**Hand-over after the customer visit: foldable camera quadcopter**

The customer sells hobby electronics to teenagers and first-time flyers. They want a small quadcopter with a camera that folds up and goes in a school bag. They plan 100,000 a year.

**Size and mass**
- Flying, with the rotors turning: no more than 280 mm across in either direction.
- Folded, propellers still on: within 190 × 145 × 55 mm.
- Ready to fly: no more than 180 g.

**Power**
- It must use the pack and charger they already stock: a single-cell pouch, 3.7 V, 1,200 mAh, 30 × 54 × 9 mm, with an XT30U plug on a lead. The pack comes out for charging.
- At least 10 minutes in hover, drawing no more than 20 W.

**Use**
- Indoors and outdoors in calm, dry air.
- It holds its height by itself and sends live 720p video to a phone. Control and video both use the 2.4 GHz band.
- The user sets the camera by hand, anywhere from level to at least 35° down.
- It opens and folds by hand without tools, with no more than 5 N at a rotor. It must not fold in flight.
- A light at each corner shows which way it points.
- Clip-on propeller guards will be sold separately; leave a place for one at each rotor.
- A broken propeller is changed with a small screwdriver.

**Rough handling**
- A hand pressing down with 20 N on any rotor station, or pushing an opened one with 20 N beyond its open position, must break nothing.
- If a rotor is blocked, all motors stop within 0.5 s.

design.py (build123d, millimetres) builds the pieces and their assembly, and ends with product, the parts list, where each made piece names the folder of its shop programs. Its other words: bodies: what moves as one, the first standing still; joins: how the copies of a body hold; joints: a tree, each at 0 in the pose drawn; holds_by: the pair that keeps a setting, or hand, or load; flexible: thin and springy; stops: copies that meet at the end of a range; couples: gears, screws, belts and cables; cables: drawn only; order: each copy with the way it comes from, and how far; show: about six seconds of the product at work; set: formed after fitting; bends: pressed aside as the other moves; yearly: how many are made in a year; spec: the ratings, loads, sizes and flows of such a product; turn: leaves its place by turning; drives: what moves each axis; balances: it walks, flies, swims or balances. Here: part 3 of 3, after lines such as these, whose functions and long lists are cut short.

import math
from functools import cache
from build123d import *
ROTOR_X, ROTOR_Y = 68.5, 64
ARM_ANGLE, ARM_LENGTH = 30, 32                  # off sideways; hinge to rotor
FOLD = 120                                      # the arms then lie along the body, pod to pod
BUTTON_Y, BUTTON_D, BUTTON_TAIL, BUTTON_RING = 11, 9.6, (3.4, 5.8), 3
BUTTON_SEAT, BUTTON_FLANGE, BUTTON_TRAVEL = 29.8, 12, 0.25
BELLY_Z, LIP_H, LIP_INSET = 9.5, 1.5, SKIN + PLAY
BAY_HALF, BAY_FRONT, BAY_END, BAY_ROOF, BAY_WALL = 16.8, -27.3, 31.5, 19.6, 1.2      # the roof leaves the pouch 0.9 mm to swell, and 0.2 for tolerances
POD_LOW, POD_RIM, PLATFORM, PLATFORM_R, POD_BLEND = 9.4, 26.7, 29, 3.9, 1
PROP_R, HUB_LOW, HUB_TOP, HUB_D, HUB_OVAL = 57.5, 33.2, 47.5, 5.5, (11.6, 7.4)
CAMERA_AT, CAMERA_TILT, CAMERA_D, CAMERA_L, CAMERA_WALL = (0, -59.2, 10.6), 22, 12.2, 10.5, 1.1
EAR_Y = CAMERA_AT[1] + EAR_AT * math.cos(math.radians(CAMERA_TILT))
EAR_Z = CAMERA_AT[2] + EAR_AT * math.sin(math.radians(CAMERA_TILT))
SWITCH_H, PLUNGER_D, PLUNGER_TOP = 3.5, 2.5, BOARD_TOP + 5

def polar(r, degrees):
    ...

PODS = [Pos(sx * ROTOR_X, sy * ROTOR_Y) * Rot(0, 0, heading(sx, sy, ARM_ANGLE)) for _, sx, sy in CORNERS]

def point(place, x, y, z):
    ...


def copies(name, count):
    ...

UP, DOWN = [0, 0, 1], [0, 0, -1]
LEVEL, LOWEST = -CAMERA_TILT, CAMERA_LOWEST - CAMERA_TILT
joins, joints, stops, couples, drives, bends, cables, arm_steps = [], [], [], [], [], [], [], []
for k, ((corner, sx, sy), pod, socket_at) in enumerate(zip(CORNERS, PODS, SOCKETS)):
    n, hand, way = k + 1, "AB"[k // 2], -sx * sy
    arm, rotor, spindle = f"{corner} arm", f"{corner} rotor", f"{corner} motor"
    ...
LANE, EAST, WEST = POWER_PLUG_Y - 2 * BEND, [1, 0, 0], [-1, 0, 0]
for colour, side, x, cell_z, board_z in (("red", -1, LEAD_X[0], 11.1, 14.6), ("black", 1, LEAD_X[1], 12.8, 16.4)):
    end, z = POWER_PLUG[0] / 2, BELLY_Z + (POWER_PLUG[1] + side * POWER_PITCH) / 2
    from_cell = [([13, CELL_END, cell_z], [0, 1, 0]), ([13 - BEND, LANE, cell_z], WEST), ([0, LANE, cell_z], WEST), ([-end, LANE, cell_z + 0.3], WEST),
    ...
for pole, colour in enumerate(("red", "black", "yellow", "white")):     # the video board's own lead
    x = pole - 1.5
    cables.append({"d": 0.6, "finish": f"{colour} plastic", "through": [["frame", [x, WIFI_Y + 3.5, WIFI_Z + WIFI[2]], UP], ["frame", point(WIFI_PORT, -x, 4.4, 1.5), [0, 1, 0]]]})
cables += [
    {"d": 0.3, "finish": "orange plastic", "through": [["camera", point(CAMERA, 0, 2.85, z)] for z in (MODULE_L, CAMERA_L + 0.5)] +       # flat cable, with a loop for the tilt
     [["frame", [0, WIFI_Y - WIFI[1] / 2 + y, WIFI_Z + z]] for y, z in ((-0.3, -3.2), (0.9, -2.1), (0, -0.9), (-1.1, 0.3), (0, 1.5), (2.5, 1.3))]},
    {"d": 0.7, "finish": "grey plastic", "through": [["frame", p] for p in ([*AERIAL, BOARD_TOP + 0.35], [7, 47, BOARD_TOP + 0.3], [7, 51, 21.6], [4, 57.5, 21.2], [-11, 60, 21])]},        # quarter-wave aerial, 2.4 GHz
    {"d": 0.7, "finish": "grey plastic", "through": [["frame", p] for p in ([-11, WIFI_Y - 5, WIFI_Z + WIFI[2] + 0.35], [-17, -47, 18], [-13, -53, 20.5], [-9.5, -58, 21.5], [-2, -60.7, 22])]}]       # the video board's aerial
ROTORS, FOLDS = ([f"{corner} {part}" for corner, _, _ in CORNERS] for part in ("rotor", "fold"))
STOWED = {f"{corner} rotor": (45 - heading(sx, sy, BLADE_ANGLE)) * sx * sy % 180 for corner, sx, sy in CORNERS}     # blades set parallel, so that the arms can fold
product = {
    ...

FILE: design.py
    "joins": joins + [*([pad, "Lower shell-1", "glue"] for pad in copies("Battery pad", 2)), ["Tail trim-1", "Upper shell-1", "stake"], ["Camera back-1", "Camera housing-1", "glue"], ["Battery cover-1", "Lower shell-1", "snap"],
                      ["Power button-1", "Switch plunger-1", "rests"], ["Video socket-1", "Flight board-1", "solder"], ["Power switch-1", "Flight board-1", "solder"],
                      ["Battery plug-1", "Battery socket-1", "press"], ["Video plug-1", "Video socket-1", "press"], ["Barometer pad-1", "Flight board-1", "glue"],
                      ["Camera module-1", "Camera housing-1", "press"], ["Battery socket-1", "Battery cover-1", "rests"]],      # the pair lies on the cover, between the jaws of its forks
    "joints": joints + [{"name": "power", "type": "slide", "on": "frame", "moves": "button", "at": [0, BUTTON_Y, PLUNGER_TOP], "axis": DOWN, "range": [0, BUTTON_TRAVEL],
                         "holds_by": ["Power switch-1", "Switch plunger-1"]},      # the switch's own dome returns it
                        {"name": "camera tilt", "type": "hinge", "on": "frame", "moves": "camera", "at": [0, EAR_Y, EAR_Z], "axis": EAST, "range": [LEVEL, LOWEST],
                         "holds_by": ["Friction ring-1", "Lower shell-1"]}],
    "stops": stops + [{"joint": "power", "at": BUTTON_TRAVEL, "between": ["Switch plunger-1", "Power switch-1"]},
                      *({"joint": "camera tilt", "at": end, "between": ["Camera housing-1", "Upper shell-1"]} for end in (LEVEL, LOWEST))],
    "couples": couples,
    "drives": drives,
    "bends": bends,
    "cables": cables,
    "balances": True,
    "order": [
        *arm_steps,
        {"group": "camera", "steps": [{"put": ["Camera housing-1"]}, {"put": ["Camera module-1", "Camera lens-1"], "from": [0, *polar(1, CAMERA_TILT)], "travel": 12},
                                      {"put": ["Camera back-1"], "from": [0, *polar(1, CAMERA_TILT)], "travel": 5},
                                      {"put": ["Friction ring-1"], "from": WEST, "travel": 5}, {"put": ["Friction ring-2"], "from": EAST, "travel": 5}]},
        {"group": "board", "steps": [{"put": ["Flight board-1"]}, {"put": [*copies("Arm socket", 4), "Video socket-1", "Barometer pad-1"], "from": UP, "travel": 8},
                                     {"put": ["Power switch-1", "Switch plunger-1"], "from": UP, "travel": 8}]},
        {"group": "lid", "steps": [{"put": ["Upper shell-1"]}, {"put": ["Tail trim-1"], "from": UP, "travel": 12}]},
        {"group": "plugged", "steps": [{"put": ["Battery socket-1"]}, {"put": ["Battery plug-1"], "from": WEST, "travel": 8}]},      # the socket's lead is already soldered to the board
        {"put": ["Lower shell-1"]},
        {"put": copies("Battery pad", 2), "from": DOWN, "travel": 15},
        {"put": ["@camera"], "from": UP, "travel": 20},
        {"put": ["Video board-1"], "from": UP, "travel": 15},
        {"put": copies("Video screw", 2), "from": UP, "travel": 15},
        {"put": ["@board"], "from": UP, "travel": 15},
        {"put": copies("Board screw", 4), "from": UP, "travel": 12},
        {"put": ["Video plug-1"], "from": [0, -1, 0], "travel": 6},
        *[{"put": [f"@arm {n}"], "from": UP, "travel": 20} for n in (1, 2, 3, 4)],
        {"put": ["Arm plug-1", "Arm plug-3"], "from": [0, -1, 0], "travel": 7},
        {"put": ["Arm plug-2", "Arm plug-4"], "path": [[0, 5, 0], [0, 0, 8]]},
        {"put": copies("Detent", 4), "from": UP, "travel": 12},
        {"put": ["Power button-1"], "from": UP, "travel": 8},
        {"put": ["@lid"], "from": UP, "travel": 35},
        {"put": copies("Shell screw", 8), "from": DOWN, "travel": 22},
        {"put": [*copies("Propeller A", 2), *copies("Propeller B", 2)], "from": UP, "travel": 15},
        {"put": copies("Propeller screw", 4), "from": UP, "travel": 12},
        {"put": ["@plugged"], "from": DOWN, "travel": 18},
        {"put": ["Battery-1"], "from": DOWN, "travel": 18},
        {"put": ["Battery cover-1"], "turn": {"at": [0, BAY_FRONT, BELLY_Z], "axis": [1, 0, 0], "angle": -12}, "path": [[0, 1.95, -0.4], [0, 0, -15]]}],
    "show": [
        {"move": STOWED, "seconds": 0.5},
        {"move": {**{name: FOLD for name in FOLDS}, **{name: angle + FOLD for name, angle in STOWED.items()}}, "seconds": 1.2},
        {"move": {**{name: 0 for name in FOLDS}, **STOWED}, "seconds": 1.2},
        {"move": {"camera tilt": LOWEST}, "seconds": 0.3},
        {"move": {"camera tilt": LEVEL}, "seconds": 0.5},
        {"move": {"power": BUTTON_TRAVEL}, "seconds": 0.2},
        {"move": {"power": 0}, "light": True, "seconds": 0.2},
        {"move": {name: 2520 for name in ROTORS}, "seconds": 2.5, "steady": True}],
    "spec": {"grams": 162, "volts": 3.7, "watts": 20, "run_hours": 0.17,
             "loads": [{"on": "Propeller A-1", "newtons": 0.7, "way": UP, "at": [ROTOR_X, -ROTOR_Y, HUB_TOP]},      # full thrust
                       {"on": "Arm A-1", "newtons": 20, "way": DOWN, "at": point(PODS[0], 5, 0, POD_RIM + 1)},     # a hand on the pod, and against the hinge's stops
                       {"joint": FOLDS[0], "newton_metres": 20 * ARM_LENGTH / 1000}]},
}
